**Background**

A small maker sells drone equipment from a catalogue to builders of inspection and search multirotors. They need a three-axis camera gimbal that carries a visible and a thermal camera. Its pictures must stay level and steady while the aircraft leans, turns and shakes.

**Goals**

- Yaw ±90°, roll ±45°, and pitch aimed from 90° down to 10° up. The upward aim must hold while the aircraft leans 45° forward.
- 180°/s on every axis, reached in 0.1 s.
- No blur from rotor vibration.
- The two pictures turned against each other by no more than 0.5°.
- No cable in the open between aircraft mount and cameras.
- Recordings on a microSD card that is changed without tools.

**Constraints**

- Volume: 4,000 a year.
- Size with the cameras level: 70 mm wide, 75 mm long and 100 mm high. Mass: at most 150 g.
- Aircraft face: four M2.5 screws on 22 × 33 mm, the longer side fore and aft.
- Camera units, already chosen: visible, 15.5 mm square and 20.5 mm long with an M12 lens; thermal, 17 mm square and 22.8 mm long with a 12.4 mm barrel.
- Supply: 7.2 to 72 V DC, with a running draw of 4.5 W at 12 V. Video leaves by Ethernet, and control comes by a serial line.
- Handling: a 25 N pull on the head through its middle, down or fore and aft, and 1 N m on any axis against its end of travel.
- Dry weather, and still air up to 50 °C.
- The maker casts and machines small metal parts and assembles by hand. Its broad cast walls can't be thinner than 1.15 mm, and units must come apart at the bench for repair.

# The design

**What the flight and the hand ask of the joints**

Reaching 180°/s in 0.1 s is 31.4 rad/s². I estimate 54 kg mm² about yaw, so yaw needs 0.000054 × 31.4 = 1.7 mN m. My estimates for roll and pitch are 1.0 and 0.5 mN m, plus at most 0.4 to hold what imbalance remains while the mount hangs level.

Handling is far harder on the structure than flight. A 25 N pull fore and aft at the pitch axis acts 41.8 mm below the yaw housing. That pull sizes the bearings, not the weight of the cameras.

**Decisions**

1. **Cameras one above the other.** The head is 35.9 mm wide and 45.7 high. With the cameras side by side it would lie on its side and add 9.8 mm to the 62 mm across the pitch pods. That makes 71.8 mm, over the 70 allowed.

2. **A U-shaped yoke with two pods.** A single pitch arm saves a pod but hangs the motor on one side of the roll axis. Stator, magnet ring and two bearings weigh 5 g at about 20.5 mm, which costs 0.005 × 9.81 × 20.5 = 1.0 mN m of holding torque before any casting is counted. In the yoke, a stainless steel idler pin opposite the motor balances it. The yaw axis stands 9.2 mm behind the pitch axis, also for balance.

3. **Direct drive, with the same motor on all three axes.** A geared servo is stronger for its size, but 1° of backlash moves the visible picture by about 25 pixels (3 mm lens × tan 1° = 0.052 mm, on pixels of about 2.1 µm). I take a frameless motor with a Ø15 × 2.8 mm stator. At 8.9 mN m/A it gives 2.8 mN m at 0.31 A and 5.2 at 0.58 A. The worst axis needs 1.7. At 7.2 V the motor rail falls to about 6.2 V, and rated current needs only 0.31 × 11.5 = 3.6 V.

4. **Two 5 × 9 × 3 mm bearings, 7 mm apart.** The 25 N pull puts 25 × 43.6 / 7 = 156 N on the lower yaw bearing, against a static rating of 169 N. At 6 mm apart it would be 178 N or more, too much. To gain the 7 mm, the front bearing reaches through the floor of the turning link. Their rings are bonded under a 10 N weight, which sets the preload, and a ring nut retains them.

5. **Cables through hollow shafts.** Slip rings allow endless yaw, which nobody asked for, and put sliding contacts in the video pairs. Each shaft has a Ø3.4 mm bore. The four cables through yaw fill (1.05² + 0.95² + 2 × 0.85²) / 3.4² = 30% of it, so they can twist. The two that serve the head enter it through the hollow idler.

6. **A controller board at each joint.** Drivers in the base would send three phases and the sensor wires of two motors through the yaw bore. With local boards each motor needs three wires. Two Hall sensors read a ring magnet on the nut, which leaves the bore free.

7. **Stops of metal, beyond the working range.**
   - Yaw: a lug in a groove at 11.3 mm radius stops it at ±105° and takes 88 N at 1 N m.
   - Roll: two tabs on the yoke land flat on the arm at ±53°.
   - Pitch: a Ø2.5 mm pin at 8.7 mm radius takes 115 N, at 75° up and 105° down.

8. **An arm that clears the rolling yoke.** At the 53° roll stop a pod's corner rises to 31.4 mm above the roll axis. The arm's underside lies at 31.5 mm. That 0.1 mm is less than casting tolerance and paint can take up, so the tabs must stop the yoke earlier. Within the working ±45° the gap is at least 1.8 mm.

9. **Six silicone dampers between two circuit-board plates.** The plates are 1.2 mm thick and 7 mm apart. The lower one is also the power and connector board, so it needs no carrier of its own. Its two 8 V converters lie inside the yaw housing. A 0.8 mm nylon cord, tied in a loop 42 mm round through two Ø2 mm holes in each plate, is there to catch the gimbal if the dampers let go. It stays slack until the plates have parted by about 5 mm more, so the dampers work freely.

10. **Heat out through the back of the head.** The video processor gives off 1.2 W into a 9 × 9 mm pad squeezed to 1.5 mm. Across the pad that costs 1.2 × 0.0015 / (6 × 0.000081) = 3.7 K. The cast rear shell carries cooling slots behind it.

11. **Pegs for the two pictures.** Each camera has two Ø1.98 mm pegs 12.6 mm apart, one in a Ø2 hole and one in a slot. The play lets each turn 0.02 / 12.6 rad = 0.09°.

**Making the pieces at 4,000 a year**

- **Yaw arm, yoke, front and rear shell:** die-cast aluminium A380, painted. The volume carries the dies, and these hollow shapes would be slow to mill from solid. Walls are mostly 1.15 to 1.3 mm (1.15 is the least for broad ones); cast faces have draft, and motor seats have 0.3 mm of stock for machining.
- **Yaw housing, stator carriers, lens bezel:** 6061-T6, turned. **Motor shafts:** 7075-T6, turned with their flanges in one piece. **Ring nuts:** brass. **Idler pin:** stainless steel 303.
- **Arm, yoke and side covers:** PC-ABS, injection moulded. **End caps and face panel:** polycarbonate, cut from sheet.
- **Camera carrier:** 5052-H32, laser-cut, with peg holes and threads machined in one set-up.
- **Dampers:** moulded silicone, stripped off a core pin.
- **Mount plates and circuit boards:** FR4.
- **Bought:** motors, seven bearings, cameras, magnets, sockets, spacers, standoffs, cable bushes, cord, pins, thermal pad, window and 39 screws with a locking patch.

**Assembly, from the head outward**

1. Screw the roll shaft into the yoke, draw the cables through and cover them.
2. Put the empty front shell between the pods. Its shaft goes in from inside, and its screws are driven through holes on the idler's side.
3. Fit the pitch stator unit, nut and board, then the stop pin and idler.
4. Put in the cameras on their carrier, then the processor board. Make its five plugs on its open back and close the rear shell.
5. Join yoke to arm and arm to yaw housing, with the cables in the open arm.
6. Plug the lower board beside the housing, screw it on, draw the slack into the arm's service loops, lay black silicone over the cables just above the roll motor and fit the arm cover.
7. Pull the upper plate onto the dampers, tie the cord through both plates, then calibrate encoders and gyros.

For repair, the retaining compound lets go when warmed, and the silicone under caps and covers peels. The cord is cut, and a new one tied.

**Check against the brief**

- **Travel:** met for the aim, and for yaw and roll, which stop only at ±105° and ±53°. Pitch works to 60° up, so 10° up holds at up to 50° of forward lean. At 45° of lean, though, the mount's front edge stands about 21° above the visible lens's axis and shows in the top of the picture, which reaches about 27°. That stays open: the mount's front must move back, or the buyer be asked to allow it.
- **180°/s in 0.1 s:** 1.7 of 2.8 mN m by estimate with the mount level; cable stiffness, and the torque that yaw must hold when the aircraft leans, are to be tested.
- **Vibration:** to be tested on a shaker.
- **Picture angle:** 0.18° between the two from peg play; to be tested with real tolerances.
- **Hidden cables:** met from the lower board to the cameras. The arm cover must pass the yoke as it goes on, which leaves a slit of 1.2 mm below it. Black silicone covers the cables there, 1.3 mm behind the arm's face and so clear of the yoke that turns past them; it peels off for repair like the rest. The aircraft's own leads plug into the lower board in the open and must hang slack; whether the buyer allows that is still to be asked.
- **Card:** met, with the head tilted down first, since the arm stands less than 9 mm above the slot. It is pushed with a fingernail through a slot on top of the head.
- **Size:** met, at 62 × 65 × 87 mm of the 70 × 75 × 100 allowed.
- **Mass:** met by estimate, at about 132 g of 150. My own budget was 117 g; the thinnest walls that can be cast cost the difference.
- **Aircraft face:** met, by four M2.5 standoffs on 22 × 33 mm.
- **Camera units:** met in size; the head is built round both, 20.5 and 22.8 mm long. Their pegs and threads aren't in the brief and must be confirmed with the makers.
- **Supply, 4.5 W, Ethernet and serial line:** to be tested.
- **25 N:** the bearings hold by calculation, but with only 8% in hand; they and the shaft's thin flange are to be tested. A fore-and-aft pull also puts 25 × 56 / (4 × 16.6) = 21 N on each end damper, whose grip is to be tested. Dampers that let go in flight would drop the gimbal on whoever is below. The slack cord through both plates is there for that, and must catch it in a drop test before release.
- **1 N m:** the yaw and pitch stops take 88 and 115 N; the strength of lug, tabs and pin is still to be worked out. A bearing takes up to 1000 / 7 = 143 N of its 169. The dampers are to be tested, and so is the roll stop, where the tolerances of the castings may let a pod touch the arm first.
- **Dry weather, 50 °C:** the joints need no seals in the dry; the heat is to be tested. At 7.2 V and rated torque I expect about 110 °C at the blocking diodes, against a limit of 150.
- **Volume:** the processes above suit it; whether hand assembly and curing keep up isn't shown, and must be timed.
- **Bench repair:** the joints are made to come apart; whether magnets and cables stand the warming is to be tested.

**Weak spots, and points still open**

- The bearings are the weakest link. A pull at the lens face with the head kept from turning gives 25 × 59 / 7 = 211 N on a roll bearing, over its rating. A knock of about 35 g may dent them. Larger bearings are needed if the buyer, who is yet to be asked, expects such handling.
- Running gaps of 0.4 mm are unsealed, and the joints go limp without power.
- Looking straight down while leaning backward runs out of pitch travel. The buyer must say how far back it leans, and the lower pitch stop move to suit.
- Pin assignments of the video processor and motor driver must be confirmed before boards are ordered.

design.py (build123d, millimetres) builds the pieces and their assembly, and ends with product, the parts list, where each made piece names the folder of its shop programs. Part 1 of 2:

FILE: design.py
"""Three-axis drone gimbal with a visible and a thermal camera.

x is the pitch axis, y the yaw axis (toward the plates), z the roll axis (forward in flight).
Links are built about the point where roll and pitch meet, head pieces with their lenses along +z,
and motor pieces along their shaft, with z = 0 at the face of the link that holds the stator.
"""

import math
from functools import cache

from build123d import *


LIFT = 45.3  # roll and pitch axes meet this high
PITCH_DOWN = 47
YAW_RANGE, ROLL_RANGE, PITCH_RANGE = 90, 45, (-60, 90)  # it is aimed from 10 up to 90 down; the rest keeps it level when the aircraft leans
OVERTRAVEL = 15  # the yaw and pitch stops lie this far past the range

# Common
DRAFT, CAST_R = 1.5, 0.6
STOCK = 0.3  # on cast faces that are machined
LEAD_IN = 0.3
SLIP = 0.02  # clearance of a pilot or a bonded seat
COVER_T, COVER_GAP = 1.1, 0.15
SEAT_PLAY = 0.2  # across a bonded cap, window or bezel
M16, M16_CORE, M16_CLEAR = 1.6, 1.25, 1.8
M2, M2_CORE, M2_CLEAR = 2, 1.6, 2.2
SINK_D, SINK_DEPTH, SINK_BOSS_D = 3.7, 1.3, 5.6  # a sunk M1.6 pan head in a cover
ACCESS_D = 3.4  # passes an M1.6 socket head
PIN_D, PIN_L, PIN_CLEAR = 1, 4, 1.2  # spring pins that clock the parts

# Damped mount
MOUNT_Y, YAW_Z = 56, -9.2  # middle of the dampers; the yaw axis lies behind the pitch axis, for balance
PLATE_AHEAD = 1.3  # of the yaw axis, from the middle of the plates
PLATE_T, PLATE_GAP = 1.2, 7
DAMPER_X, DAMPER_PITCH = 21.4, 16.6
DAMPER_D, DAMPER_FLANGE_D, DAMPER_FLANGE_T, DAMPER_NECK_D, DAMPER_BORE = 11.4, 8.6, 1.4, 5.6, 3.8
DAMPER_WALL, DAMPER_GRIP = 1.1, 0.1  # the neck is this much tighter than its hole and plate
NOTCH_W, NOTCH_R, UPPER_NOTCH_Z, LOWER_NOTCH_Z = 15, 1.5, -9, -15
SLOT_L, SLOT_W, SLOT_PITCH, SLOT_ROWS = 7.4, 2.7, 5, (-3.1, 8.2)
CORD_D, CORD_HOLE, CORD_X, CORD_Z, CORD_OVER, CORD_UNDER = 0.8, 2, 3.5, 18, 1.5, 5  # a slack loop through both plates, in case the dampers let go
STANDOFF_X, STANDOFF_Z = 11, 16.5  # aircraft face: four M2.5 on 22 x 33
STANDOFF_D, STANDOFF_HOLE, STANDOFF_H, STANDOFF_FOOT_D, STANDOFF_FOOT_H, STANDOFF_THREAD = 4, 4.1, 3, 5.4, 2.2, 2.5
GH_SOCKET = (1.25, 4.5, 4.05, 4.25)  # JST GH: pitch, width beyond the outer pins, depth, height
SHL_SOCKET = (1, 3.8, 4.3, 1.9)  # JST SHL
LOCK_SOCKET = (1.5, 5.25, 6.1, 2)  # Molex Pico-Lock 1.5
SOCKET_X, SOCKET_SETBACK = 12, 0.8  # at the rear edge: the power socket between the plates, the network socket under them
LOWER_Y = MOUNT_Y - PLATE_GAP / 2 - PLATE_T
UPPER_Y = MOUNT_Y + PLATE_GAP / 2
PLATE_HALF = DAMPER_PITCH + DAMPER_FLANGE_D / 2

# Motor, the same in all three joints
GAP = 0.4
STATOR_D, STATOR_L, WINDING_OVER, STATOR_SLOTS = 15, 2.8, 0.6, 9
AIR_GAP, ROTOR_D, FLUX_RING_T, POLES = 0.2, 18.4, 0.5, 12
SEAT_WALL, SEAT_POCKET_ARC, SEAT_POCKET_FLOOR = 1.15, 56, -3.4  # the magnet ring is held by four lands
ROTOR_FLOOR, HUB_SEAT, FLOOR_BORE = -4.4, -6.9, 12.2  # the floor of the turning link; the front bearing reaches through it
HUB_D, HUB_T, HUB_SCREW_R = 18.6, 1, 7.75  # the shaft's flange, piloted by its rim
WEB_WINDOW_R, WINDOW_CUTTER, WEB_WINDOW_ARC = 6.2, 4, 40  # lightening, between the screws
SHAFT_D, SHAFT_PITCH, SHAFT_BORE, SHAFT_END = 5, 0.5, 3.4, 5.3
FLARE_R, LIP_R = 1.5, 0.4  # the cables run over these two rounded mouths of the bore
# MR95ZZ, static rating 169 N. The pair is 7 apart: 25 N at the head puts 141 N on a roll bearing and 156 N on a yaw bearing, 1 N m puts 143 N
BEARING_D, BEARING_W, INNER_RING_D, SHOULDER_D, SHIELD_SINK = 9, 3, 6, 8.2, 0.15
BEARING_Z = (-6.7, 0.3)
TUBE_D, TUBE_END, SPIGOT_Z = 10.2, -6.5, 1.6
WEB_T, PILOT_D, SEAT_D, STATOR_SCREW_R, STATOR_PIN_TURN = 2.8, 15.2, 20.7, 8.8, 15
FLANGE_D, FLANGE_T, FLANGE_RELIEF, RELIEF_W = 20.4, 1.8, 1.2, 10
LEAD_SLOT_W, LEAD_SLOT_R = 4, 5.7
NUT_STEP_D, NUT_STEP, NUT_L, NUT_SLOT = 6.4, 0.25, 2, (1, 0.45)
MAGNET_D, MAGNET_BORE, MAGNET_T = 8.5, 6, 0.8
JOINT_BOARD_T, JOINT_BOARD_BORE = 0.8, 6.8
STATOR_MID = ROTOR_FLOOR / 2
NUT_Z = BEARING_Z[1] + BEARING_W
HUB_BACK = HUB_SEAT - HUB_T
BOARD_Z = WEB_T + FLANGE_T
BOARD_TOP = BOARD_Z + JOINT_BOARD_T

# Yaw housing and arm
HOUSING_D, HOUSING_EDGE = 27.6, 0.6
HOUSING_SCREW_R, HOUSING_THREAD = 12, 4.4
HOUSING_PIN_R, HOUSING_PIN_TURNS = 12.4, (56, 214)  # the lower board fits one way only
POCKET_R, POCKET_W, POCKET_ARC = 9.7, 6, 34  # lightening pockets between the screws
YAW_Y, CUP_D, ARM_UNDER, ARM_TOP = 41.8, 24.2, 31.5, 38.5
ARM_W, ARM_WALL, ARM_EDGE = 12.2, 1.3, 0.6
ARM_KNEE_Y, ARM_BACK, ARM_CROOK_Z, ARM_SHOULDER_Z = 22.3, -43, -32.8, -35.3
ARM_CORE_R, LEG_END_Y, LEG_LEDGE, LEG_CUTTER = 10.4, 6, 0.5, 8  # the cable channel: cored along the top, milled down the leg
ARM_COVER_END = 12.8  # it passes the yoke as it goes on last
YAW_STOP_R, YAW_STOP_W, YAW_STOP_H, YAW_LUG_ARC, YAW_GROOVE_W, YAW_GROOVE_DEPTH = 11.3, 1.4, 1.7, 16, 2, 1.6
ROLL_Z, ROLL_D, ROLL_BACK = -37.7, 23.2, -45.3
STOP_LAND_Y = (9, 13)  # the arm's edges are square where the roll tabs land
CAP_D, CAP_T = 21.3, 0.5

# Yoke
YOKE_W, YOKE_WALL, YOKE_EDGE = 9.2, 1.15, 0.5
YOKE_FRONT, YOKE_BACK = -27.4, -33.9
YOKE_INNER_X, YOKE_INNER_KNEE, YOKE_INNER_CORNER = 21.8, -18, 16.8
YOKE_OUTER_X, YOKE_OUTER_KNEE, YOKE_OUTER_CORNER, YOKE_BEND_R = 29.2, -19.8, 21.1, 5
POD_D, POD_INNER, POD_OUTER, POD_EDGE = 23, 22.6, 31, 0.8
TAB_X, TAB_W, TAB_END, TAB_R = (12.1, 13.8), 4.4, -38.7, 0.7
TAB_BEVEL, ROLL_STOP = 0.7, 53  # the tabs' bevels lie flat on the arm at this angle
COVER_R, COVER_LEDGE, WING_TIP, CHANNEL_END, YOKE_SCREW_X = 10.5, 0.6, 0.7, 21.4, 14.3
ROLL_HUB_TURN = -30
SIDE_COVER_Z, SIDE_LEDGE = (-31.6, -11.7), 0.5
TUNNEL_D, TUNNEL_AT, TUNNEL_LEAN, TUNNEL_L = 3, (27.5, -9), 21, 20  # cable way from each pod into the arm
BREAKOUT_Z, BREAKOUT_W, BREAKOUT_DEPTH = (-21.1, -25.3), 4, 1.8  # a slot takes off the feather edges where it opens into the channel
BUSH_BORE, BUSH_L, TUNNEL_BUSH_Z = 2.5, 6, 0.8  # tube 3 x 2.5
SCREW_BOSS_D, COVER_THREAD = 3.6, 2.6

# Head
FACE_Z, CREASE_Z, SEAM_Z, SEAM_GAP = 19.5, 5, -12, 0.25
HEAD_ROWS = [(FACE_Z, 31.6, 37.9, 9.7), (CREASE_Z, 35.4, 45.2, 10.4), (SEAM_Z, 35.9, 45.7, 10.6)]  # z, width, height, corner
REAR_ROWS = [(SEAM_Z - SEAM_GAP, *HEAD_ROWS[-1][1:]), (-14.2, 34.5, 43.5, 10.6), (-16.3, 31.9, 39.7, 10.4), (-18.4, 28, 34, 10)]
REAR_ROOM = [(SEAM_Z - SEAM_GAP, 33.4, 43, 9.3), (-14.7, 31.1, 39.3, 9.2), (-17.2, 26.8, 33.2, 8.8)]
HEAD_WALL, CREASE_BLEND, RIM_R, BOSS_BLEND = 1.25, 1.5, 1, 0.9
PANEL_W, PANEL_H, PANEL_R, PANEL_T = 28.8, 35.2, 8.4, 0.3
VISIBLE_Y, THERMAL_Y = 8.8, -9.7
BEZEL_D, BEZEL_L, BEZEL_MOUTH_D, BEZEL_BORE, WINDOW_D, WINDOW_T = 13.6, 1.8, 11.8, 10.4, 11.5, 0.7
BEZEL_STEP_D, BEZEL_STEP = 12.6, 0.25
BARREL_D, BARREL_HOLE_D = 12, 12.4  # M12 lens
THERMAL_BARREL_D, THERMAL_HOLE_D, THERMAL_LENS_D = 12.4, 13, 7
PANEL_CLEAR = 0.2
VENT_R, VENT_ARC, VENT_W = 10.45, 56, 1.2
FACE_RIM = 0.65  # round vents and lenses, wide enough to fill
CARD_Z, CARD_SLOT_L, CARD_SLOT_W = -9, 12, 1.6  # microSD
CARD_DISH, CARD_DISH_DEPTH = 0.7, 0.7  # a fingernail follows the card into it
FACE_INNER = FACE_Z - PANEL_T - HEAD_WALL
BOSS_END = POD_INNER - GAP

# Inside the head
POST_X, POST_Y, POST_D, POST_THREAD = 12.6, 14.2, 4, 4
PAD_HALF, PAD_BACK, PAD_DRAFT, PAD_LAND_W, PAD_CUTTER_W = 8.6, -8, 0.7, 1.3, 2  # two lands on the pad pilot the pitch shaft's flange
IDLER_HUB_D, IDLER_ROOM_D, IDLER_LIP = 11.4, 20.7, 0.7
IDLER_END, IDLER_BACK, IDLER_PILOT_D = -4.5, 3.7, 12  # the steel idler also balances the pitch motor about the roll axis
POD_ACCESS_D, POD_ACCESS_TURN = 4, 45  # the head is turned to this angle for the pitch shaft's screws
# The pitch stop takes 115 N at 1 N m, in a hollow of the pin's own radius
STOP_PIN_D, STOP_PIN_L, STOP_PIN_TIP, STOP_PIN_R, STOP_PIN_TURN, STOP_RIB_T, STOP_HOLLOW = 2.5, 6, -2, 8.7, -30, 2.4, 0.6
CARRIER_Z, CARRIER_T, CARRIER_WAIST, CARRIER_HALF = -4.9, 1.6, 8.6, 17.5
CAMERA_SCREWS = [(-6, -2.6), (6, -2.6), (0, 5.8)]  # from the lens axis, y away from the middle of the head
CAMERA_PEGS, PEG_D, PEG_L, PEG_SLOT_L = [(-6.3, 2), (6.3, 2)], 2, 1.4, 2.4  # one in a reamed hole and one in a slot, they square both pictures to the carrier within 0.2 degrees
FLEX_WINDOW = (7.6, 7.2, 1.5)
VISIBLE_BODY, THERMAL_BODY = (15.5, 7), (17, 11)  # side, depth
SPACER_L, SPACER_AF, SPACER_STUD, SPACER_THREAD = 5, 3.2, 4, 3.8
MAIN_W, MAIN_H, MAIN_R, MAIN_T = 31, 42.6, 8.5, 1
MAIN_WAIST, MAIN_NOTCH_L = 12.8, 20.6  # the cables come round these notches to the board's open face
CARD_SOCKET, CARD_MOUTH_Y = (13.9, 16, 1.7), 20.8  # Hirose DM3AT, push-push
CARD, CARD_PROUD, CARD_STROKE = (11, 15, 1), 1.6, 0.8  # microSD; latched, its edge lies 0.4 under the shell's face
IMU_W, IMU_H, IMU_T, IMU_SCREW_X = 21, 8, 0.8, 8
SOC_W, SOC_T, SOC_Y, GAP_PAD_T, GAP_PAD_SQUEEZE = 9, 0.9, -2, 2, 0.5
LUG_H, LUG_T, LUG_L, LUG_CLEAR, REAR_BOSS_D, REAR_SINK_D, REAR_SCREW_Z = 1.1, 1.1, 5, 0.2, 4.8, 4.4, -13.1
SINK_BLOCK, FIN_SLOT, FIN_PITCH = (13, 10.6), (10, 1.7), 3.1
CAMERA_Z = CARRIER_Z + CARRIER_T
MAIN_Z = CARRIER_Z - SPACER_L - MAIN_T
SINK_Z = MAIN_Z - SOC_T - GAP_PAD_T + GAP_PAD_SQUEEZE

# Cables and their plugs, in the frames of the pieces that carry them
SUPPLY_D, VIDEO_D, MOTOR_CABLE_D, LEAD_D, FLEX_T, BEND = 1.05, 0.95, 0.85, 0.5, 0.2, 3  # bends in diameters
TRUNK_PLUG_Y, MOTORS_PLUG_Y, TRUNK_PLUG_X, TRUNK_PLUG_H = 8.2, -7.9, {"supply": -1.6, "video": 2, "pitch": -2.8, "yaw": -0.4, "roll": 2}, 0.9
JOINT_PLUG_R, JOINT_PLUG_TURN, PHASE_PAD_R, PHASE_PAD_TURN = 6.6, 56, 7, 290
PLUG_L, PLUG_H, FLEX_PLUG_H = 4.3, 0.6, 0.5  # JST ACH, and the height at which wires and flat cables enter
HEAD_PLUG_X, SUPPLY_PLUG_Y, VIDEO_PLUG_Y, FLEX_PLUG_X, FLEX_PLUG_PITCH, IMU_PLUG = 11.4, 4, -4.6, -11.2, 7.4, (-2.6, -1)
LOOP_Z = -29  # the service loops lie here in the arm

# Each joint's frame: z runs along the shaft into the link that holds the stator, and the cable notch lies toward -x
YAW = Plane((0, YAW_Y, YAW_Z), x_dir=(0, 0, 1), z_dir=(0, 1, 0))
ROLL = Plane((0, 0, ROLL_Z), x_dir=(0, -1, 0), z_dir=(0, 0, -1))
PITCH = Plane((-POD_INNER, 0, 0), x_dir=(0, 0, 1), z_dir=(-1, 0, 0))
IDLER = Plane((POD_INNER, 0, 0), x_dir=(0, 0, 1), z_dir=(1, 0, 0))
ROLL_HUB = Plane(ROLL.location * Rot(0, 0, ROLL_HUB_TURN))
YAW_OUTSIDE, ROLL_OUTSIDE = ARM_UNDER - YAW_Y, ROLL_Z - YOKE_FRONT
HOUSING_H, ROLL_DEPTH, POD_DEPTH = LOWER_Y - YAW_Y, ROLL_Z - ROLL_BACK, POD_OUTER - POD_INNER
CUT = Mode.SUBTRACT


def polar(r, angle):
    return r * math.cos(math.radians(angle)), r * math.sin(math.radians(angle))


def circle_of(r, count=3, start=0):
    return [polar(r, start + k * 360 / count) for k in range(count)]


def corners(x, y):
    return [(x, y), (-x, y), (-x, -y), (x, -y)]


def mirrored(half):
    return half + [(-x, y) for x, y in reversed(half)]


def lean(length, angle=DRAFT):
    return length * math.tan(math.radians(angle))


STATOR_SCREWS, HUB_SCREWS = circle_of(STATOR_SCREW_R), circle_of(HUB_SCREW_R)
BETWEEN_SCREWS, POCKETS = (60, 180, 300), (0, 90, 180, 270)
STATOR_PIN_AT, STOP_PIN_AT = polar(STATOR_SCREW_R, STATOR_PIN_TURN), polar(STOP_PIN_R, STOP_PIN_TURN)
HOUSING_SCREWS, HOUSING_PINS = circle_of(HOUSING_SCREW_R, 4, 45), [polar(HOUSING_PIN_R, angle) for angle in HOUSING_PIN_TURNS]
BOARD_SCREWS, BOARD_PINS = ([(x + PLATE_AHEAD, y) for x, y in places] for places in (HOUSING_SCREWS, HOUSING_PINS))
POSTS = corners(POST_X, POST_Y)
DAMPERS = [(k * DAMPER_PITCH, side * DAMPER_X) for side in (-1, 1) for k in (-1, 0, 1)]
STANDOFFS = corners(STANDOFF_Z, STANDOFF_X)
CAMERA_HOLES, PEG_HOLES, PEG_SLOTS = ([(x, lens + math.copysign(1, lens) * y) for lens in (VISIBLE_Y, THERMAL_Y) for x, y in places] for places in (CAMERA_SCREWS, CAMERA_PEGS[:1], CAMERA_PEGS[1:]))
IMU_SCREWS = [(-IMU_SCREW_X, 0), (IMU_SCREW_X, 0)]
YOKE_SCREWS = [(0, -YOKE_SCREW_X), (0, YOKE_SCREW_X)]


# Features that several pieces share


def turn(profile, plane=Plane.XY, mode=Mode.ADD, at=((0, 0),)):
    """Revolves (radius, z) corners about the plane's normal, through each point of at."""
    for x, y in at:
        origin = plane.from_local_coords((x, y, 0))
        with BuildSketch(Plane(origin, x_dir=plane.x_dir, z_dir=-plane.y_dir)) as section:
            with BuildLine():
                Polyline(*profile, close=True)
            make_face()
        revolve(section.sketch, Axis(origin, plane.z_dir), mode=mode)


def drum(d, start, end, plane=Plane.XY, mode=Mode.ADD, at=((0, 0),), draft=0):
    """A round boss or hole from start to end, which narrows toward end by its draft."""
    turn([(0, start), (d / 2, start), (d / 2 - lean(abs(end - start), draft), end), (0, end)], plane, mode, at)


def cored_pocket(d, mouth, floor, plane, draft=2):
    """A round pocket as a die's core leaves it, with draft and a rounded floor."""
    with BuildPart(mode=Mode.PRIVATE) as pocket:
        drum(d, mouth, floor, plane, draft=draft)
        fillet(pocket.edges().filter_by(GeomType.CIRCLE).sort_by(SortBy.RADIUS)[0], CAST_R)
    add(pocket.part, mode=CUT)


def blind_thread(d, core, mouth, end, plane=Plane.XY, at=((0, 0),)):
    """A tapped hole from mouth to end, drilled a little deeper."""
    way = math.copysign(1, end - mouth)
    floor = end + way * thread_runout(d, core)
    turn([(0, mouth), (d / 2, mouth), (d / 2, end), (core / 2, end), (core / 2, floor), (0, floor + way * lean(core / 2, 20))], plane, CUT, at)


def thread_runout(d, core):
    return round(1.6 * (d - core), 1)


def arc_slots(plane, r, arc, width, angles):
    """A sketch of curved slots about the plane's origin, one at each angle."""
    with BuildSketch(plane) as slots:
        for angle in angles:
            with BuildLine(mode=Mode.PRIVATE) as middle:
                CenterArc((0, 0), r, angle - arc / 2, arc)
            SlotArc(middle.edge(), width)
    return slots.sketch


def cored_stator_seat(plane, depth, pilot_d=PILOT_D):
    cored_pocket(SEAT_D - 2 * STOCK, depth, WEB_T + STOCK, plane)
    drum(pilot_d - 2 * STOCK, WEB_T + STOCK, -1, plane, CUT, draft=2)


def stator_seat(plane, depth, capped=True, pilot_d=PILOT_D, pin=(PIN_D, STATOR_PIN_AT)):
    """Pilot bore, clocking pin's hole and tapped web for a stator carrier or the idler, and the recess for the end cap."""
    pilot, seat = pilot_d / 2, SEAT_D / 2
    turn([(0, -GAP), (pilot, -GAP), (pilot, WEB_T - LEAD_IN), (pilot + LEAD_IN, WEB_T), (seat, WEB_T), (seat, depth), (0, depth)], plane, CUT)
    if capped:
        drum(CAP_D + SEAT_PLAY, depth - CAP_T, depth, plane, CUT)
    drum(M16, -GAP, WEB_T, plane, CUT, STATOR_SCREWS)
    drum(pin[0], -GAP, WEB_T, plane, CUT, [pin[1]])


def web_windows(plane):
    extrude(arc_slots(plane.offset(-GAP), WEB_WINDOW_R + WINDOW_CUTTER / 2, WEB_WINDOW_ARC, WINDOW_CUTTER, BETWEEN_SCREWS), GAP + WEB_T, mode=CUT)


def cored_rotor_seat(plane, outside_d):
    for k in range(4):
        with BuildSketch(plane.offset(-GAP)) as pocket:
            Circle(outside_d / 2 - SEAT_WALL)
            Polygon((0, 0), *(polar(outside_d, 45 + 90 * k + way * SEAT_POCKET_ARC / 2) for way in (-1, 1)), align=None, mode=Mode.INTERSECT)
            fillet(pocket.vertices(), 0.8)
        extrude(pocket.sketch, SEAT_POCKET_FLOOR + GAP, taper=3, mode=CUT)
    cored_pocket(ROTOR_D - 2 * STOCK, -GAP, ROTOR_FLOOR + STOCK, plane)
    drum(FLOOR_BORE - 2 * STOCK, ROTOR_FLOOR + STOCK, HUB_BACK, plane, CUT, draft=2)


def rotor_seat(plane):
    """Bore for the magnet ring, and the floor's bore and tapped holes for the shaft."""
    ring = ROTOR_D / 2
    turn([(0, -GAP), (ring + LEAD_IN, -GAP), (ring, -GAP - LEAD_IN), (ring, ROTOR_FLOOR), (0, ROTOR_FLOOR)], plane, CUT)
    drum(FLOOR_BORE, ROTOR_FLOOR, HUB_BACK, plane, CUT)
    drum(M16, ROTOR_FLOOR, HUB_BACK, plane, CUT, HUB_SCREWS)


def cored_hub_recess(plane, outside):
    drum(2 * (COVER_R - STOCK), outside, HUB_SEAT - STOCK, plane, CUT, draft=21)


def hub_seat(plane, outside):
    """The cover's rebate, room for screw heads and cables, and the pilot for the shaft's flange."""
    room, pilot, ledge = COVER_R - COVER_LEDGE, HUB_D / 2, outside + COVER_T
    turn([(0, outside), (COVER_R, outside), (COVER_R, ledge), (room, ledge), (room, HUB_BACK), (pilot, HUB_BACK), (pilot, HUB_SEAT), (0, HUB_SEAT)], plane, CUT)


def sunk_screw_bosses(plane, outside, at):
    """In a cover: cups that take pan heads flush."""
    drum(SINK_BOSS_D, outside + COVER_T / 2, outside + SINK_DEPTH + COVER_T, plane, at=at, draft=2)
    drum(SINK_D, outside - 0.5, outside + SINK_DEPTH, plane, CUT, at, draft=2)
    drum(M16_CLEAR, outside, outside + SINK_DEPTH + COVER_T, plane, CUT, at)


def cable_notches(r, angles=(180,)):
    """A sketch of notches that run from radius r out through the rim."""
    with BuildSketch() as notches:
        for angle in angles:
            with PolarLocations(r + FLANGE_D / 2, 1, angle):
                SlotOverall(FLANGE_D, LEAD_SLOT_W)
    return notches.sketch


# Mount: the plates lie with x forward, as in the yaw joint's frame


def plate_outline(notch_z):
    with BuildSketch() as outline:
        Rectangle(2 * PLATE_HALF, 2 * DAMPER_X)
        with Locations(*DAMPERS):
            Circle(DAMPER_FLANGE_D / 2)
        with Locations(*corners(DAMPER_PITCH / 2, DAMPER_X)):
            Circle((DAMPER_PITCH - DAMPER_FLANGE_D) / 2, mode=CUT)
        with Locations((notch_z - PLATE_HALF / 2, 0)):
            RectangleRounded(PLATE_HALF, NOTCH_W, NOTCH_R, mode=CUT)
        fillet([v for v in outline.vertices() if abs(v.X + PLATE_HALF) < 0.01 and abs(v.Y) < NOTCH_W], NOTCH_R)
        with Locations(*DAMPERS):
            Circle(DAMPER_NECK_D / 2, mode=CUT)
        with Locations((CORD_Z, -CORD_X), (CORD_Z, CORD_X)):
            Circle(CORD_HOLE / 2, mode=CUT)
    return outline.sketch


def make_upper_plate():
    with BuildPart() as plate:
        extrude(plate_outline(UPPER_NOTCH_Z), PLATE_T)
        with BuildSketch():
            with Locations(*[(z, 0) for z in SLOT_ROWS]):
                with GridLocations(0, SLOT_PITCH, 1, 5):
                    SlotOverall(SLOT_L, SLOT_W)
            with Locations(*STANDOFFS):
                Circle(STANDOFF_HOLE / 2)
        extrude(amount=PLATE_T, mode=CUT)
    return plate.part


def make_lower_board():
    with BuildPart() as board:
        extrude(plate_outline(LOWER_NOTCH_Z), PLATE_T)
        drum(M2_CLEAR, 0, PLATE_T, mode=CUT, at=BOARD_SCREWS)
        drum(PIN_CLEAR, 0, PLATE_T, mode=CUT, at=BOARD_PINS)
    return board.part


def make_damper():
    neck, flange, bore, belly = DAMPER_NECK_D / 2 + DAMPER_GRIP, DAMPER_FLANGE_D / 2, DAMPER_BORE / 2, DAMPER_D / 2
    seat, under = PLATE_GAP / 2, PLATE_GAP / 2 + PLATE_T - DAMPER_GRIP
    end = PLATE_GAP / 2 + PLATE_T + DAMPER_FLANGE_T
    with BuildPart() as damper:
        with BuildSketch(Plane.XZ) as section:
            with BuildLine():
                Polyline((neck + 0.3, seat), (neck, seat), (neck, under), (flange, under), (flange, end), (bore, end), (bore, seat - DAMPER_WALL))
                Line((bore, seat - DAMPER_WALL), (neck, seat - DAMPER_WALL))
                mirror(about=Plane.XZ)
                ThreePointArc((neck + 0.3, seat), (belly, 0), (neck + 0.3, -seat))
                ThreePointArc((neck, seat - DAMPER_WALL), (belly - DAMPER_WALL, 0), (neck, DAMPER_WALL - seat))
            make_face()
            fillet([v for v in section.vertices() if abs(v.X - flange) < 0.01 and abs(v.Y) > end - 0.01], 0.4)
        revolve(axis=Axis.Z)
    return damper.part


def make_standoff():
    top, shank, foot, thread = PLATE_T + STANDOFF_H, STANDOFF_D / 2, STANDOFF_FOOT_D / 2, STANDOFF_THREAD / 2
    with BuildPart() as standoff:
        turn([(thread, -STANDOFF_FOOT_H), (foot, -STANDOFF_FOOT_H), (foot, 0), (shank, 0), (shank, top - 0.2), (shank - 0.2, top), (thread + 0.2, top), (thread, top - 0.2)])
    return standoff.part


def make_socket(pins, pitch, margin, depth, height):
    """Side entry; its mouth is at x = 0 and faces -x."""
    width = (pins - 1) * pitch + margin
    with BuildPart() as socket:
        Box(depth, width, height, align=(Align.MIN, Align.CENTER, Align.MIN))
        with Locations((0, 0, height / 2)):
            Box(6, width - 1.6, 0.7 * height, mode=CUT)
        with Locations((2, 0, height / 2), (depth + 0.2, 0, 0.25)):
            with GridLocations(0, pitch, 1, pins):
                Box(2.2, 0.25, 0.5)
        with Locations((depth / 3, 0, 0)):  # hold-down tabs
            with GridLocations(0, width, 1, 2):
                Box(1.6, 0.5, 0.4 * height, align=(Align.CENTER, Align.CENTER, Align.MIN))
    return socket.part


# Yaw housing


YAW_GROOVE_ARC = 2 * (YAW_RANGE + OVERTRAVEL - math.degrees((YAW_GROOVE_W - YAW_STOP_W) / 2 / YAW_STOP_R)) + YAW_LUG_ARC
HOUSING_PIN_FLOOR = HOUSING_H + PLATE_T - PIN_L - 0.2


def make_yaw_housing():
    with BuildPart() as housing:
        drum(HOUSING_D, 0, HOUSING_H)
        fillet(housing.edges().group_by(Axis.Z)[0], HOUSING_EDGE)
        stator_seat(Plane.XY, HOUSING_H, capped=False)
        extrude(arc_slots(Plane.XY.offset(WEB_T), POCKET_R, POCKET_ARC, POCKET_W, POCKETS), HOUSING_H, mode=CUT)
        extrude(arc_slots(Plane.XY, YAW_STOP_R, YAW_GROOVE_ARC, YAW_GROOVE_W, [180]), YAW_GROOVE_DEPTH, mode=CUT)  # the arm's stop lug runs in it
        blind_thread(M2, M2_CORE, HOUSING_H, HOUSING_H - HOUSING_THREAD, at=HOUSING_SCREWS)
        turn([(0, HOUSING_H), (PIN_D / 2, HOUSING_H), (PIN_D / 2, HOUSING_PIN_FLOOR), (0, HOUSING_PIN_FLOOR - lean(PIN_D / 2, 20))], mode=CUT, at=HOUSING_PINS)
    return housing.part


# Yaw arm

ARM_CHANNEL = ARM_W / 2 - ARM_WALL
ARM_SLANT = math.degrees(math.atan2(ARM_CROOK_Z - ROLL_Z, ARM_UNDER - ARM_KNEE_Y))
ARM_COVER_TIP = ROLL_Z - lean(ARM_KNEE_Y - ARM_COVER_END, 1)  # the cover's leg leans for draft
# The channel's floor, as (y, z) from the roll axis to the yaw axis
ARM_FLOOR = [(0, ARM_BACK + ARM_WALL), (ARM_KNEE_Y - 0.3, ARM_BACK + ARM_WALL), (ARM_TOP - ARM_WALL - 1, ARM_SHOULDER_Z + 0.4), (ARM_TOP - ARM_WALL, ARM_SHOULDER_Z + 2), (ARM_TOP - ARM_WALL, 0)]
LEG_FLOOR, LEG_REBATE, LEG_REBATE_TOP = ARM_FLOOR[0][1], ARM_COVER_TIP - COVER_T, ARM_KNEE_Y + 5.4
LEG_RAMP = (ARM_FLOOR[2][0] - ARM_FLOOR[1][0]) * (ROLL_Z + STOCK - LEG_FLOOR) / (ARM_FLOOR[2][1] - LEG_FLOOR), ROLL_Z + STOCK - LEG_FLOOR  # its run and rise


def drafted_bar(outline, width, edge):
    """An outline thickened to both sides of the parting, with draft and rounded edges."""
    with BuildPart() as bar:
        extrude(outline, width / 2, both=True, taper=DRAFT)
        sides = bar.faces().sort_by(Axis((0, 0, 0), outline.face().normal_at()))
        fillet(sides[0].edges() + sides[-1].edges(), edge)
    return bar.part


@cache
def yaw_arm_casting():
    with BuildPart() as arm:
        with BuildSketch(Plane.YZ, mode=Mode.PRIVATE) as side:
            with BuildLine():
                FilletPolyline((ARM_TOP, YAW_Z), (ARM_TOP, ARM_SHOULDER_Z), (ARM_KNEE_Y, ARM_BACK), (0, ARM_BACK), radius=3.5)
                FilletPolyline((0, ROLL_Z), (ARM_KNEE_Y, ROLL_Z), (ARM_UNDER, ARM_CROOK_Z), (ARM_UNDER, YAW_Z), radius=0.5)
                Line((0, ARM_BACK), (0, ROLL_Z))
                Line((ARM_UNDER, YAW_Z), (ARM_TOP, YAW_Z))
            make_face()
        add(drafted_bar(side.sketch, ARM_W, ARM_EDGE))
        drum(CUP_D, YAW_OUTSIDE, -GAP, YAW)
        drum(ROLL_D, 0, ROLL_DEPTH, ROLL)
        fillet(arm.edges().group_by(Axis.Z)[0], POD_EDGE)
        with BuildSketch(Plane.XZ):  # draft on the roll cup's face, beside the leg
            Polygon((ARM_W / 2, ROLL_Z), (ROLL_D, ROLL_Z - lean(ROLL_D - ARM_W / 2, 1)), (ROLL_D, ROLL_Z + 1), align=None)
            mirror(about=Plane.YZ)
        extrude(amount=ROLL_D / 2, both=True, mode=CUT)
        extrude(arc_slots(YAW.offset(-GAP), YAW_STOP_R, YAW_LUG_ARC, YAW_STOP_W, [180]), YAW_STOP_H, taper=DRAFT)
        with Locations((0, STOP_LAND_Y[0], ROLL_Z)):
            Box(ARM_W, STOP_LAND_Y[1] - STOP_LAND_Y[0], 2 * ARM_EDGE, align=(Align.CENTER, Align.MIN, Align.MAX))
        cored_rotor_seat(YAW, CUP_D)
        cored_hub_recess(YAW, YAW_OUTSIDE)
        cored_stator_seat(ROLL, ROLL_DEPTH)
        # Cable channel along the top of the arm, cored straight from below
        near = YAW_Z - ARM_CORE_R + lean(ARM_TOP - ARM_KNEE_Y, 1)
        with BuildSketch(Plane.XZ.offset(-ARM_KNEE_Y)):
            with Locations((0, (near + ROLL_Z) / 2)):
                RectangleRounded(2 * ARM_CHANNEL + 0.4, near - ROLL_Z - 0.1, 1)
        from_below = extrude(amount=ARM_KNEE_Y - ARM_TOP + ARM_WALL, taper=1, mode=Mode.PRIVATE)
        with BuildSketch(Plane.YZ):
            Polygon(*ARM_FLOOR, (0, 0), align=None)
        add(from_below & extrude(amount=ARM_W, both=True, mode=Mode.PRIVATE), mode=CUT)
        with BuildSketch(Plane.XZ.offset(-ARM_UNDER)):  # the channel opens into the hub's recess
            with Locations((0, near + 1)):
                Rectangle(2 * ARM_CHANNEL - 0.1, 5)
        extrude(amount=YAW_OUTSIDE - HUB_SEAT + STOCK, taper=DRAFT, mode=CUT)
    return arm.part


def leg_pocket(half, top_y, floor):
    """A sketch of what the cutter clears in the leg, at one depth."""
    with BuildSketch(Plane.XY.offset(floor)) as pocket:
        with Locations((0, (LEG_END_Y + top_y) / 2)):
            RectangleRounded(2 * half, top_y - LEG_END_Y, LEG_CUTTER / 2)
    return pocket.sketch


def make_yaw_arm():
    with BuildPart() as arm:
        add(yaw_arm_casting())
        rotor_seat(YAW)
        hub_seat(YAW, YAW_OUTSIDE)
        stator_seat(ROLL, ROLL_DEPTH)
        web_windows(ROLL)
        # Down the leg the channel is milled, with a rebate for the cover and a ramp into the cored part
        channel = leg_pocket(ARM_CHANNEL - LEG_LEDGE, ARM_FLOOR[1][0], LEG_FLOOR)
        extrude(channel, LEG_RAMP[1], mode=CUT)
        extrude(channel, math.hypot(*LEG_RAMP), (0, *LEG_RAMP), mode=CUT)
        extrude(leg_pocket(ARM_CHANNEL, LEG_REBATE_TOP, LEG_REBATE), 2 * COVER_T, mode=CUT)
    return arm.part


def make_arm_cover():
    half, kink, crook = ARM_CHANNEL - COVER_GAP, lean(COVER_T, ARM_SLANT / 2), lean(COVER_T, 45 - ARM_SLANT / 2)
    with BuildPart() as cover:
        with BuildSketch(Plane.YZ):
            Polygon((ARM_UNDER, YAW_Z), (ARM_UNDER, ARM_CROOK_Z), (ARM_KNEE_Y, ROLL_Z), (ARM_COVER_END, ARM_COVER_TIP), (ARM_COVER_END, LEG_REBATE),
                    (ARM_KNEE_Y + kink, ROLL_Z - COVER_T), (ARM_UNDER + COVER_T, ARM_CROOK_Z - crook), (ARM_UNDER + COVER_T, YAW_Z), align=None)
        extrude(amount=half, both=True)
        with BuildSketch(Plane.XY.offset(ARM_BACK)) as front:  # the leg narrows for draft
            Polygon(*mirrored([(half - lean(ARM_UNDER - ARM_COVER_END, 0.5), ARM_COVER_END), (half, ARM_UNDER), (half, ARM_TOP)]), align=None)
            fillet(front.vertices().group_by(Axis.Y)[0], 1)
        extrude(amount=-ARM_BACK, mode=Mode.INTERSECT)
        drum(2 * (COVER_R - COVER_GAP), YAW_OUTSIDE, YAW_OUTSIDE + COVER_T, YAW)
        drum(ACCESS_D, YAW_OUTSIDE, YAW_OUTSIDE + COVER_T, YAW, CUT, HUB_SCREWS)
    return cover.part


def make_end_cap():
    with BuildPart() as cap:
        drum(CAP_D, 0, CAP_T)
    return cap.part


# Yoke

YOKE_CHANNEL = YOKE_W / 2 - YOKE_WALL
YOKE_BOSS = ROLL_OUTSIDE + SINK_DEPTH + COVER_T
YOKE_SLANT = math.degrees(math.atan2(YOKE_INNER_KNEE - YOKE_FRONT, YOKE_INNER_X - YOKE_INNER_CORNER))
WING_ROOT = YOKE_INNER_CORNER + lean(COVER_T, YOKE_SLANT / 2)
POD_CLEAR_Z = -POD_D / 2 - GAP
POD_ACCESS = circle_of(HUB_SCREW_R, start=POD_ACCESS_TURN)
TUNNELS = [Plane((side * TUNNEL_AT[0], 0, TUNNEL_AT[1]), z_dir=(-side * polar(1, TUNNEL_LEAN)[1], 0, -polar(1, TUNNEL_LEAN)[0])) for side in (-1, 1)]


def yoke_outside(inset, top):
    """A sketch of all that lies within the yoke's outer faces, less inset."""
    outer_slant = math.degrees(math.atan2(YOKE_OUTER_KNEE - YOKE_BACK, YOKE_OUTER_X - YOKE_OUTER_CORNER))
    half = [(YOKE_OUTER_X - inset, top), (YOKE_OUTER_X - inset, YOKE_OUTER_KNEE + lean(inset, 45 - outer_slant / 2)), (YOKE_OUTER_CORNER - lean(inset, outer_slant / 2), YOKE_BACK + inset)]
    with BuildSketch(Plane.XZ) as outside:
        with BuildLine():
            FilletPolyline(*mirrored(half), radius=YOKE_BEND_R - inset)
            Line(half[0], mirrored(half)[-1])
        make_face()
    return outside.sketch


def side_window(margin, floor_x=YOKE_OUTER_CORNER - COVER_T, draft=0):
    """The window in the outer face of the right arm, as a bar along x."""
    with BuildPart() as window:
        with BuildSketch(Plane.YZ.offset(YOKE_OUTER_X + 1)):
            with Locations((0, sum(SIDE_COVER_Z) / 2)):
                RectangleRounded(2 * (YOKE_CHANNEL - margin), SIDE_COVER_Z[1] - SIDE_COVER_Z[0] - 2 * margin, 1.2 - margin)
        extrude(amount=floor_x - YOKE_OUTER_X - 1, taper=draft)
    return window.part


@cache
def yoke_casting():
    top = -POD_D / 2 + 3
    with BuildPart() as yoke:
        with BuildSketch(Plane.XZ, mode=Mode.PRIVATE) as inside:
            with BuildLine():
                FilletPolyline(*mirrored([(YOKE_INNER_X, 0), (YOKE_INNER_X, YOKE_INNER_KNEE), (YOKE_INNER_CORNER, YOKE_FRONT)]), radius=0.8)
                Line((-YOKE_INNER_X, 0), (YOKE_INNER_X, 0))
            make_face()
        add(drafted_bar(yoke_outside(0, top) - inside.sketch, YOKE_W, YOKE_EDGE))
        with BuildPart(mode=CUT):  # each arm is cored from outside, with a ledge for its cover
            add(side_window(0, draft=0.5))
            extrude(yoke_outside(COVER_T, 0), YOKE_W, both=True, mode=CUT)
            add(side_window(SIDE_LEDGE, YOKE_INNER_X + YOKE_WALL, 2))
            mirror(about=Plane.YZ)
        drum(ROLL_D, ROLL_OUTSIDE, -GAP, ROLL)
        for pod in (PITCH, IDLER):
            drum(POD_D, -GAP, POD_DEPTH, pod)
        ends = yoke.edges().group_by(Axis.X)
        fillet(ends[0] + ends[-1], POD_EDGE)
        with BuildSketch(Plane.XZ):  # stock on the pods' inner faces, with draft
            with Locations((0, POD_CLEAR_Z + STOCK)):
                Rectangle(2 * (POD_INNER - GAP + 0.05), 2 * POD_D, align=(Align.CENTER, Align.MIN))
        extrude(amount=POD_D / 2 + 1, both=True, taper=-1, mode=CUT)
        with BuildSketch(Plane.XZ):  # roll stops, which meet the sides of the yaw arm
            Polygon((ROLL_D / 2 - 1, YOKE_BACK + 1), (ROLL_D / 2 - 1, ROLL_Z + GAP), (TAB_X[1], ROLL_Z + GAP), (TAB_X[1], YOKE_BACK + 1), align=None)
            mirror(about=Plane.YZ)
        extrude(amount=TAB_W / 2, both=True)
        with BuildSketch(Plane.XY.offset(TAB_END)):
            tip = [(TAB_X[0], TAB_W / 2 - TAB_BEVEL), (TAB_X[0] + lean(TAB_BEVEL, ROLL_STOP), TAB_W / 2), (TAB_X[1], TAB_W / 2)]
            Polygon(*((x, -y) for x, y in tip), *reversed(tip), align=None)
            mirror(about=Plane.YZ)
        extrude(amount=ROLL_Z + GAP - TAB_END)
        fillet([e for e in yoke.edges().filter_by(Axis.Y) if abs(e.center().Z - TAB_END) < 0.01 and abs(e.center().X) > TAB_X[1] - 0.01], TAB_R)
        cored_stator_seat(PITCH, POD_DEPTH)
        cored_stator_seat(IDLER, POD_DEPTH, IDLER_PILOT_D)
        cored_rotor_seat(ROLL, ROLL_D)
        cored_hub_recess(ROLL, ROLL_OUTSIDE)
        # Cable channel, cored from the front
        rise = YOKE_INNER_KNEE + 1 - YOKE_FRONT
        with BuildSketch(Plane.XY.offset(YOKE_INNER_KNEE + 1)):
            RectangleRounded(2 * CHANNEL_END, 2 * (YOKE_CHANNEL + lean(rise, 1)), 1)
        from_front = extrude(amount=YOKE_BACK - YOKE_INNER_KNEE - 1, taper=1, mode=Mode.PRIVATE)
        floor, step = YOKE_BACK + ARM_WALL, ROLL_Z - HUB_SEAT + STOCK
        with BuildSketch(Plane.XZ):
            Polygon(*mirrored([(YOKE_OUTER_X - 2.6, 0), (YOKE_OUTER_X - 2.6, YOKE_OUTER_KNEE), (YOKE_OUTER_CORNER - 2, floor), (ROLL_D / 2 - 1.4, floor), (ROLL_D / 2 - 1.6, step)]), align=None)
        add(from_front & extrude(amount=YOKE_W, both=True, mode=Mode.PRIVATE), mode=CUT)
        drum(SCREW_BOSS_D + 0.3, ROLL_Z - YOKE_BACK - ARM_WALL / 2, YOKE_BOSS, ROLL, at=YOKE_SCREWS, draft=2)
    return yoke.part


def make_yoke():
    with BuildPart() as yoke:
        add(yoke_casting())
        with Locations((0, 0, POD_CLEAR_Z)):  # the pods' inner faces are milled
            Box(2 * POD_INNER, 2 * POD_D, 2 * POD_D, align=(Align.CENTER, Align.CENTER, Align.MIN), mode=CUT)
        stator_seat(PITCH, POD_DEPTH)
        web_windows(PITCH)
        stator_seat(IDLER, POD_DEPTH, pilot_d=IDLER_PILOT_D, pin=(STOP_PIN_D - SLIP, STOP_PIN_AT))
        drum(POD_ACCESS_D, -GAP, WEB_T, IDLER, CUT, POD_ACCESS)
        rotor_seat(ROLL_HUB)
        hub_seat(ROLL_HUB, ROLL_OUTSIDE)
        blind_thread(M16, M16_CORE, YOKE_BOSS, YOKE_BOSS + COVER_THREAD, ROLL, YOKE_SCREWS)
        for tunnel in TUNNELS:
            turn([(0, -2), (TUNNEL_D / 2, -2), (TUNNEL_D / 2, TUNNEL_L), (0, TUNNEL_L + lean(TUNNEL_D / 2, 31))], tunnel, CUT)
        for pod in (PITCH, IDLER):
            with BuildSketch(pod.offset(-BREAKOUT_DEPTH)):
                with Locations((sum(BREAKOUT_Z) / 2, 0)):
                    SlotCenterToCenter(BREAKOUT_Z[0] - BREAKOUT_Z[1], BREAKOUT_W)
            extrude(amount=POD_DEPTH, mode=CUT)
    return yoke.part


def make_yoke_cover():
    tip_x = CHANNEL_END - 0.3
    tip_z = YOKE_FRONT + lean(tip_x - YOKE_INNER_CORNER, YOKE_SLANT)
    behind = COVER_T / math.cos(math.radians(YOKE_SLANT))
    blunt = tip_z - lean(WING_TIP, YOKE_SLANT)
    with BuildPart() as cover:
        with BuildSketch(Plane.XZ):
            Polygon(*mirrored([(YOKE_INNER_CORNER, YOKE_FRONT), (tip_x - WING_TIP, blunt), (tip_x, blunt), (tip_x, tip_z - behind), (WING_ROOT, YOKE_FRONT - COVER_T)]), align=None)
        extrude(amount=YOKE_W, both=True)
        with BuildSketch(Plane.XY.offset(YOKE_BACK)):
            RectangleRounded(2 * tip_x, 2 * (YOKE_CHANNEL - COVER_GAP), 1)
        extrude(amount=-YOKE_BACK, mode=Mode.INTERSECT)
        drum(2 * (COVER_R - COVER_GAP), ROLL_OUTSIDE, ROLL_OUTSIDE + COVER_T, ROLL)
        drum(ACCESS_D, ROLL_OUTSIDE, ROLL_OUTSIDE + COVER_T, ROLL_HUB, CUT, HUB_SCREWS)
        sunk_screw_bosses(ROLL, ROLL_OUTSIDE, YOKE_SCREWS)
    return cover.part


def make_side_cover():
    with BuildPart() as cover:
        add(side_window(COVER_GAP + 0.05))
        extrude(yoke_outside(0, 0), YOKE_W, both=True, mode=Mode.INTERSECT)
        extrude(yoke_outside(COVER_T, 0), YOKE_W, both=True, mode=CUT)
    return cover.part


# Motor pieces


# Turned outlines, as (radius, z) from the end that points at the turning link; bonded seats have SLIP for the compound
TUBE_R, SHAFT_R, HUB_R, BORE_R, SEAT_R, NECK_R = (TUBE_D - SLIP) / 2, (SHAFT_D - SLIP) / 2, (HUB_D - SLIP) / 2, SHAFT_BORE / 2, (BEARING_D + SLIP) / 2, (MAGNET_BORE - SLIP) / 2
STATOR_STOP, RELIEF_Z, NUT_TOP, THREAD_START = STATOR_MID + STATOR_L / 2, BOARD_Z - FLANGE_RELIEF, NUT_Z + NUT_L, NUT_Z - SHAFT_PITCH
EDGE = 0.2


def spigot(pilot_d, front, back):
    r = (pilot_d - SLIP) / 2
    return [(r - EDGE, front), (r, front + EDGE), (r, WEB_T), (FLANGE_D / 2, WEB_T), (FLANGE_D / 2, back)]


CARRIER_OUTSIDE = [(TUBE_R - EDGE, TUBE_END), (TUBE_R, TUBE_END + EDGE), (TUBE_R, STATOR_STOP), (TUBE_R + 0.4, STATOR_STOP), (TUBE_R + 0.4, SPIGOT_Z), *spigot(PILOT_D, SPIGOT_Z, BOARD_Z)]

CARRIER_FRONT_BORE = [(SEAT_R + EDGE, TUBE_END), (SEAT_R, TUBE_END + EDGE), (SEAT_R, BEARING_Z[0] + BEARING_W), (SHOULDER_D / 2, BEARING_Z[0] + BEARING_W), (SHOULDER_D / 2, BEARING_Z[1])]
CARRIER_REAR_BORE = [(SEAT_R, BEARING_Z[1]), (SEAT_R, RELIEF_Z - LEAD_IN), (SEAT_R + LEAD_IN, RELIEF_Z), (SEAT_R + LEAD_IN, BOARD_Z)]
SHAFT_OUTSIDE = [(HUB_R - EDGE, HUB_BACK), (HUB_R, HUB_BACK + EDGE), (HUB_R, HUB_SEAT - LEAD_IN), (HUB_R - LEAD_IN, HUB_SEAT), (INNER_RING_D / 2, HUB_SEAT),
                 (INNER_RING_D / 2, BEARING_Z[0]), (SHAFT_R, BEARING_Z[0]), (SHAFT_R, SHAFT_END - LEAD_IN), (SHAFT_R - LEAD_IN, SHAFT_END)]
NUT_OUTSIDE = [(NUT_STEP_D / 2, NUT_Z), (NUT_STEP_D / 2, NUT_Z + NUT_STEP), (NECK_R, NUT_Z + NUT_STEP), (NECK_R, NUT_TOP - EDGE), (NECK_R - EDGE, NUT_TOP)]
IDLER_R = (SHAFT_D - SLIP / 2) / 2
IDLER_OUTSIDE = [(IDLER_R - LEAD_IN, IDLER_END), (IDLER_R, IDLER_END + LEAD_IN), (IDLER_R, 0), *spigot(IDLER_PILOT_D, 0, IDLER_BACK)]


def round_mouths(part, *mouths):
    """Rounds the cable bore at each (z, radius)."""
    for z, radius in mouths:
        fillet([e for e in part.edges().filter_by(GeomType.CIRCLE) if abs(e.radius - BORE_R) < 0.01 and abs(e.arc_center.Z - z) < 0.01], radius)


def make_stator_carrier():
    with BuildPart() as carrier:
        turn([*CARRIER_OUTSIDE, *reversed(CARRIER_FRONT_BORE + CARRIER_REAR_BORE)])
        with BuildSketch(Plane.XY.offset(BOARD_Z)):  # the board lies on three pads, with its chips between them
            with PolarLocations(FLANGE_D / 2, 3, BETWEEN_SCREWS[0]):
                SlotCenterToCenter(FLANGE_D, RELIEF_W)
        extrude(amount=-FLANGE_RELIEF, mode=CUT)
        extrude(cable_notches(LEAD_SLOT_R, BETWEEN_SCREWS), BOARD_Z, mode=CUT)
        drum(M16_CLEAR, WEB_T, BOARD_Z, mode=CUT, at=STATOR_SCREWS)
        drum(PIN_CLEAR, WEB_T, BOARD_Z, mode=CUT, at=[STATOR_PIN_AT])
    return carrier.part


def make_motor_shaft():
    """Hollow, in one piece with its flange; M5 x 0.5 at the tip."""
    with BuildPart() as shaft:
        turn([*SHAFT_OUTSIDE, (BORE_R, SHAFT_END), (BORE_R, HUB_BACK)])
        round_mouths(shaft, (HUB_BACK, FLARE_R), (SHAFT_END, LIP_R))
        drum(M16_CLEAR, HUB_BACK, HUB_SEAT, mode=CUT, at=HUB_SCREWS)
    return shaft.part


def make_ring_nut():
    """M5 x 0.5. It bears on the rear inner ring and carries the encoder magnet."""
    with BuildPart() as nut:
        turn([*NUT_OUTSIDE, (SHAFT_D / 2, NUT_TOP), (SHAFT_D / 2, NUT_Z)])
        with BuildSketch(Plane.XY.offset(NUT_TOP)):
            Rectangle(NUT_STEP_D, NUT_SLOT[0])
        extrude(amount=-NUT_SLOT[1], mode=CUT)
    return nut.part


def make_idler_pin():
    with BuildPart() as idler:
        turn([*IDLER_OUTSIDE, (BORE_R, IDLER_BACK), (BORE_R, IDLER_END)])
        round_mouths(idler, (IDLER_BACK, FLARE_R), (IDLER_END, LIP_R))
        extrude(cable_notches(IDLER_PILOT_D / 2 + EDGE), IDLER_BACK, mode=CUT)
        drum(M16_CLEAR, WEB_T, IDLER_BACK, mode=CUT, at=STATOR_SCREWS)
        drum(STOP_PIN_D + 0.1, WEB_T, IDLER_BACK, mode=CUT, at=[STOP_PIN_AT])  # the stop pin clocks it
    return idler.part


def make_joint_board():
    """Open to one side, so that it slips round the cables."""
    with BuildPart() as board:
        with BuildSketch():
            Circle(FLANGE_D / 2)
            add(cable_notches(0), mode=CUT)
            with PolarLocations(STATOR_SCREW_R + M16_CLEAR, 3):
                SlotCenterToCenter(2 * M16_CLEAR, M16_CLEAR, mode=CUT)
            Circle(JOINT_BOARD_BORE / 2, mode=CUT)
        extrude(amount=JOINT_BOARD_T)
    return board.part


def make_stator():
    with BuildPart() as stator:
        with BuildSketch(Plane.XY.offset(STATOR_MID)):
            Circle(STATOR_D / 2)
            Circle(STATOR_D / 2 - 0.4, mode=CUT)
            with PolarLocations(STATOR_D / 2, STATOR_SLOTS, 180 / STATOR_SLOTS):
                Rectangle(2, 0.9, mode=CUT)
            with PolarLocations((STATOR_D + TUBE_D) / 4, STATOR_SLOTS):
                Rectangle((STATOR_D - TUBE_D) / 2 - 0.4, 1.2)
            Circle(TUBE_D / 2 + 0.6)
            Circle(TUBE_D / 2, mode=CUT)
        extrude(amount=STATOR_L / 2, both=True)
        for k in range(STATOR_SLOTS):  # a coil on each tooth
            outward = (*polar(1, k * 360 / STATOR_SLOTS), 0)
            with BuildSketch(Plane((0, 0, STATOR_MID), x_dir=(0, 0, 1), z_dir=outward).offset(TUBE_D / 2 + 0.7)):
                RectangleRounded(STATOR_L + 2 * WINDING_OVER, 3.6, 0.9)
            extrude(amount=1.1)
    return stator.part


def make_rotor_ring():
    outer = (ROTOR_D - SLIP) / 2
    with BuildPart() as ring:
        with BuildSketch(Plane.XY.offset(STATOR_MID)):
            Circle(outer - FLUX_RING_T / 2)
            Circle(STATOR_D / 2 + AIR_GAP, mode=CUT)
            with PolarLocations(STATOR_D / 2 + 1, POLES):
                Rectangle(3, 0.5, mode=CUT)
        extrude(amount=STATOR_L / 2 + 0.2, both=True)
        turn([(outer - FLUX_RING_T, ROTOR_FLOOR), (outer - 0.2, ROTOR_FLOOR), (outer, ROTOR_FLOOR + 0.2), (outer, -GAP - 0.1), (outer - FLUX_RING_T, -GAP - 0.1)])
    return ring.part


def make_ring(outside, bore, length):
    with BuildPart() as ring:
        with BuildSketch():
            Circle(outside / 2)
            Circle(bore / 2, mode=CUT)
        extrude(amount=length)
    return ring.part


def make_outer_ring():
    """With both shields, which lie below its faces."""
    outer, land, lip = BEARING_D / 2, SHOULDER_D / 2, INNER_RING_D / 2 + 0.05
    with BuildPart() as ring:
        turn([(outer, 0), (outer, BEARING_W), (land, BEARING_W), (land, BEARING_W - SHIELD_SINK), (lip, BEARING_W - SHIELD_SINK), (lip, SHIELD_SINK), (land, SHIELD_SINK), (land, 0)])
    return ring.part


# Head

# Where the stop pin stands in the head at each end of its travel, and the way that it was going
STOP_ENDS = [(STOP_PIN_TURN - pitch + way * OVERTRAVEL, way) for pitch, way in zip(PITCH_RANGE, (1, -1))]
STOP_RIB_TURN = math.degrees(math.asin(((STOP_PIN_D + STOP_RIB_T) / 2 - STOP_HOLLOW) / STOP_PIN_R))
IDLER_BEARING_Z = -GAP - IDLER_LIP - BEARING_W
IDLER_INSIDE = HEAD_ROWS[1][1] / 2 + 0.1 - HEAD_WALL - POD_INNER
PAD_X = POD_INNER + HUB_SEAT


def head_body(rows, wall=0.0):
    """A smooth loft through rounded rectangles, wall inside the rows."""
    with BuildPart() as body:
        for z, width, height, corner in rows:
            with BuildSketch(Plane.XY.offset(z)):
                RectangleRounded(width - 2 * wall, height - 2 * wall, corner - wall)
        loft()
    return body.part


def head_rows(front, back, count=15):
    """Even rows on the tapered nose and the drafted band behind it, blended at the crease."""
    face, crease, seam = HEAD_ROWS
    rows = []
    for k in range(count):
        z = front + (back - front) * k / (count - 1)
        ahead = (z - CREASE_Z + math.hypot(z - CREASE_Z, CREASE_BLEND)) / 2
        behind = ahead - (z - CREASE_Z)
        rows.append((z, *(c + (f - c) * ahead / (FACE_Z - CREASE_Z) + (s - c) * behind / (CREASE_Z - SEAM_Z) for f, c, s in zip(face[1:], crease[1:], seam[1:]))))
    return rows


def vents(width):
    with BuildSketch() as slots:
        for y in (VISIBLE_Y, THERMAL_Y):
            for side in (0, 180):
                with BuildLine(mode=Mode.PRIVATE) as arc:
                    CenterArc((0, y), VENT_R, side - VENT_ARC / 2, VENT_ARC)
                SlotArc(arc.edge(), width)
    return slots.sketch


def face_islands(clearance):
    """The rims round lenses and vents, which stand up through the face panel."""
    with BuildSketch() as islands:
        add(vents(VENT_W + 2 * (FACE_RIM + clearance)))
        for y, d in ((VISIBLE_Y, BEZEL_D + SEAT_PLAY), (THERMAL_Y, THERMAL_HOLE_D)):
            with Locations((0, y)):
                Circle(d / 2 + FACE_RIM + clearance)
    return islands.sketch


def card_slot():
    top = Plane.XZ.offset(-HEAD_ROWS[2][2] / 2)
    with BuildPart() as slot:
        with BuildSketch(top.offset(-1)):
            with Locations((0, CARD_Z)):
                RectangleRounded(CARD_SLOT_L, CARD_SLOT_W, 0.4)
        extrude(amount=3)
        for depth, flare in ((CARD_DISH_DEPTH, 0), (-CARD_DISH_DEPTH / 2, 1.5 * CARD_DISH)):
            with BuildSketch(top.offset(depth)):
                with Locations((0, CARD_Z)):
                    RectangleRounded(CARD_SLOT_L + 2 * flare, CARD_SLOT_W + 2 * flare, 0.4 + flare)
        loft()
    return slot.part
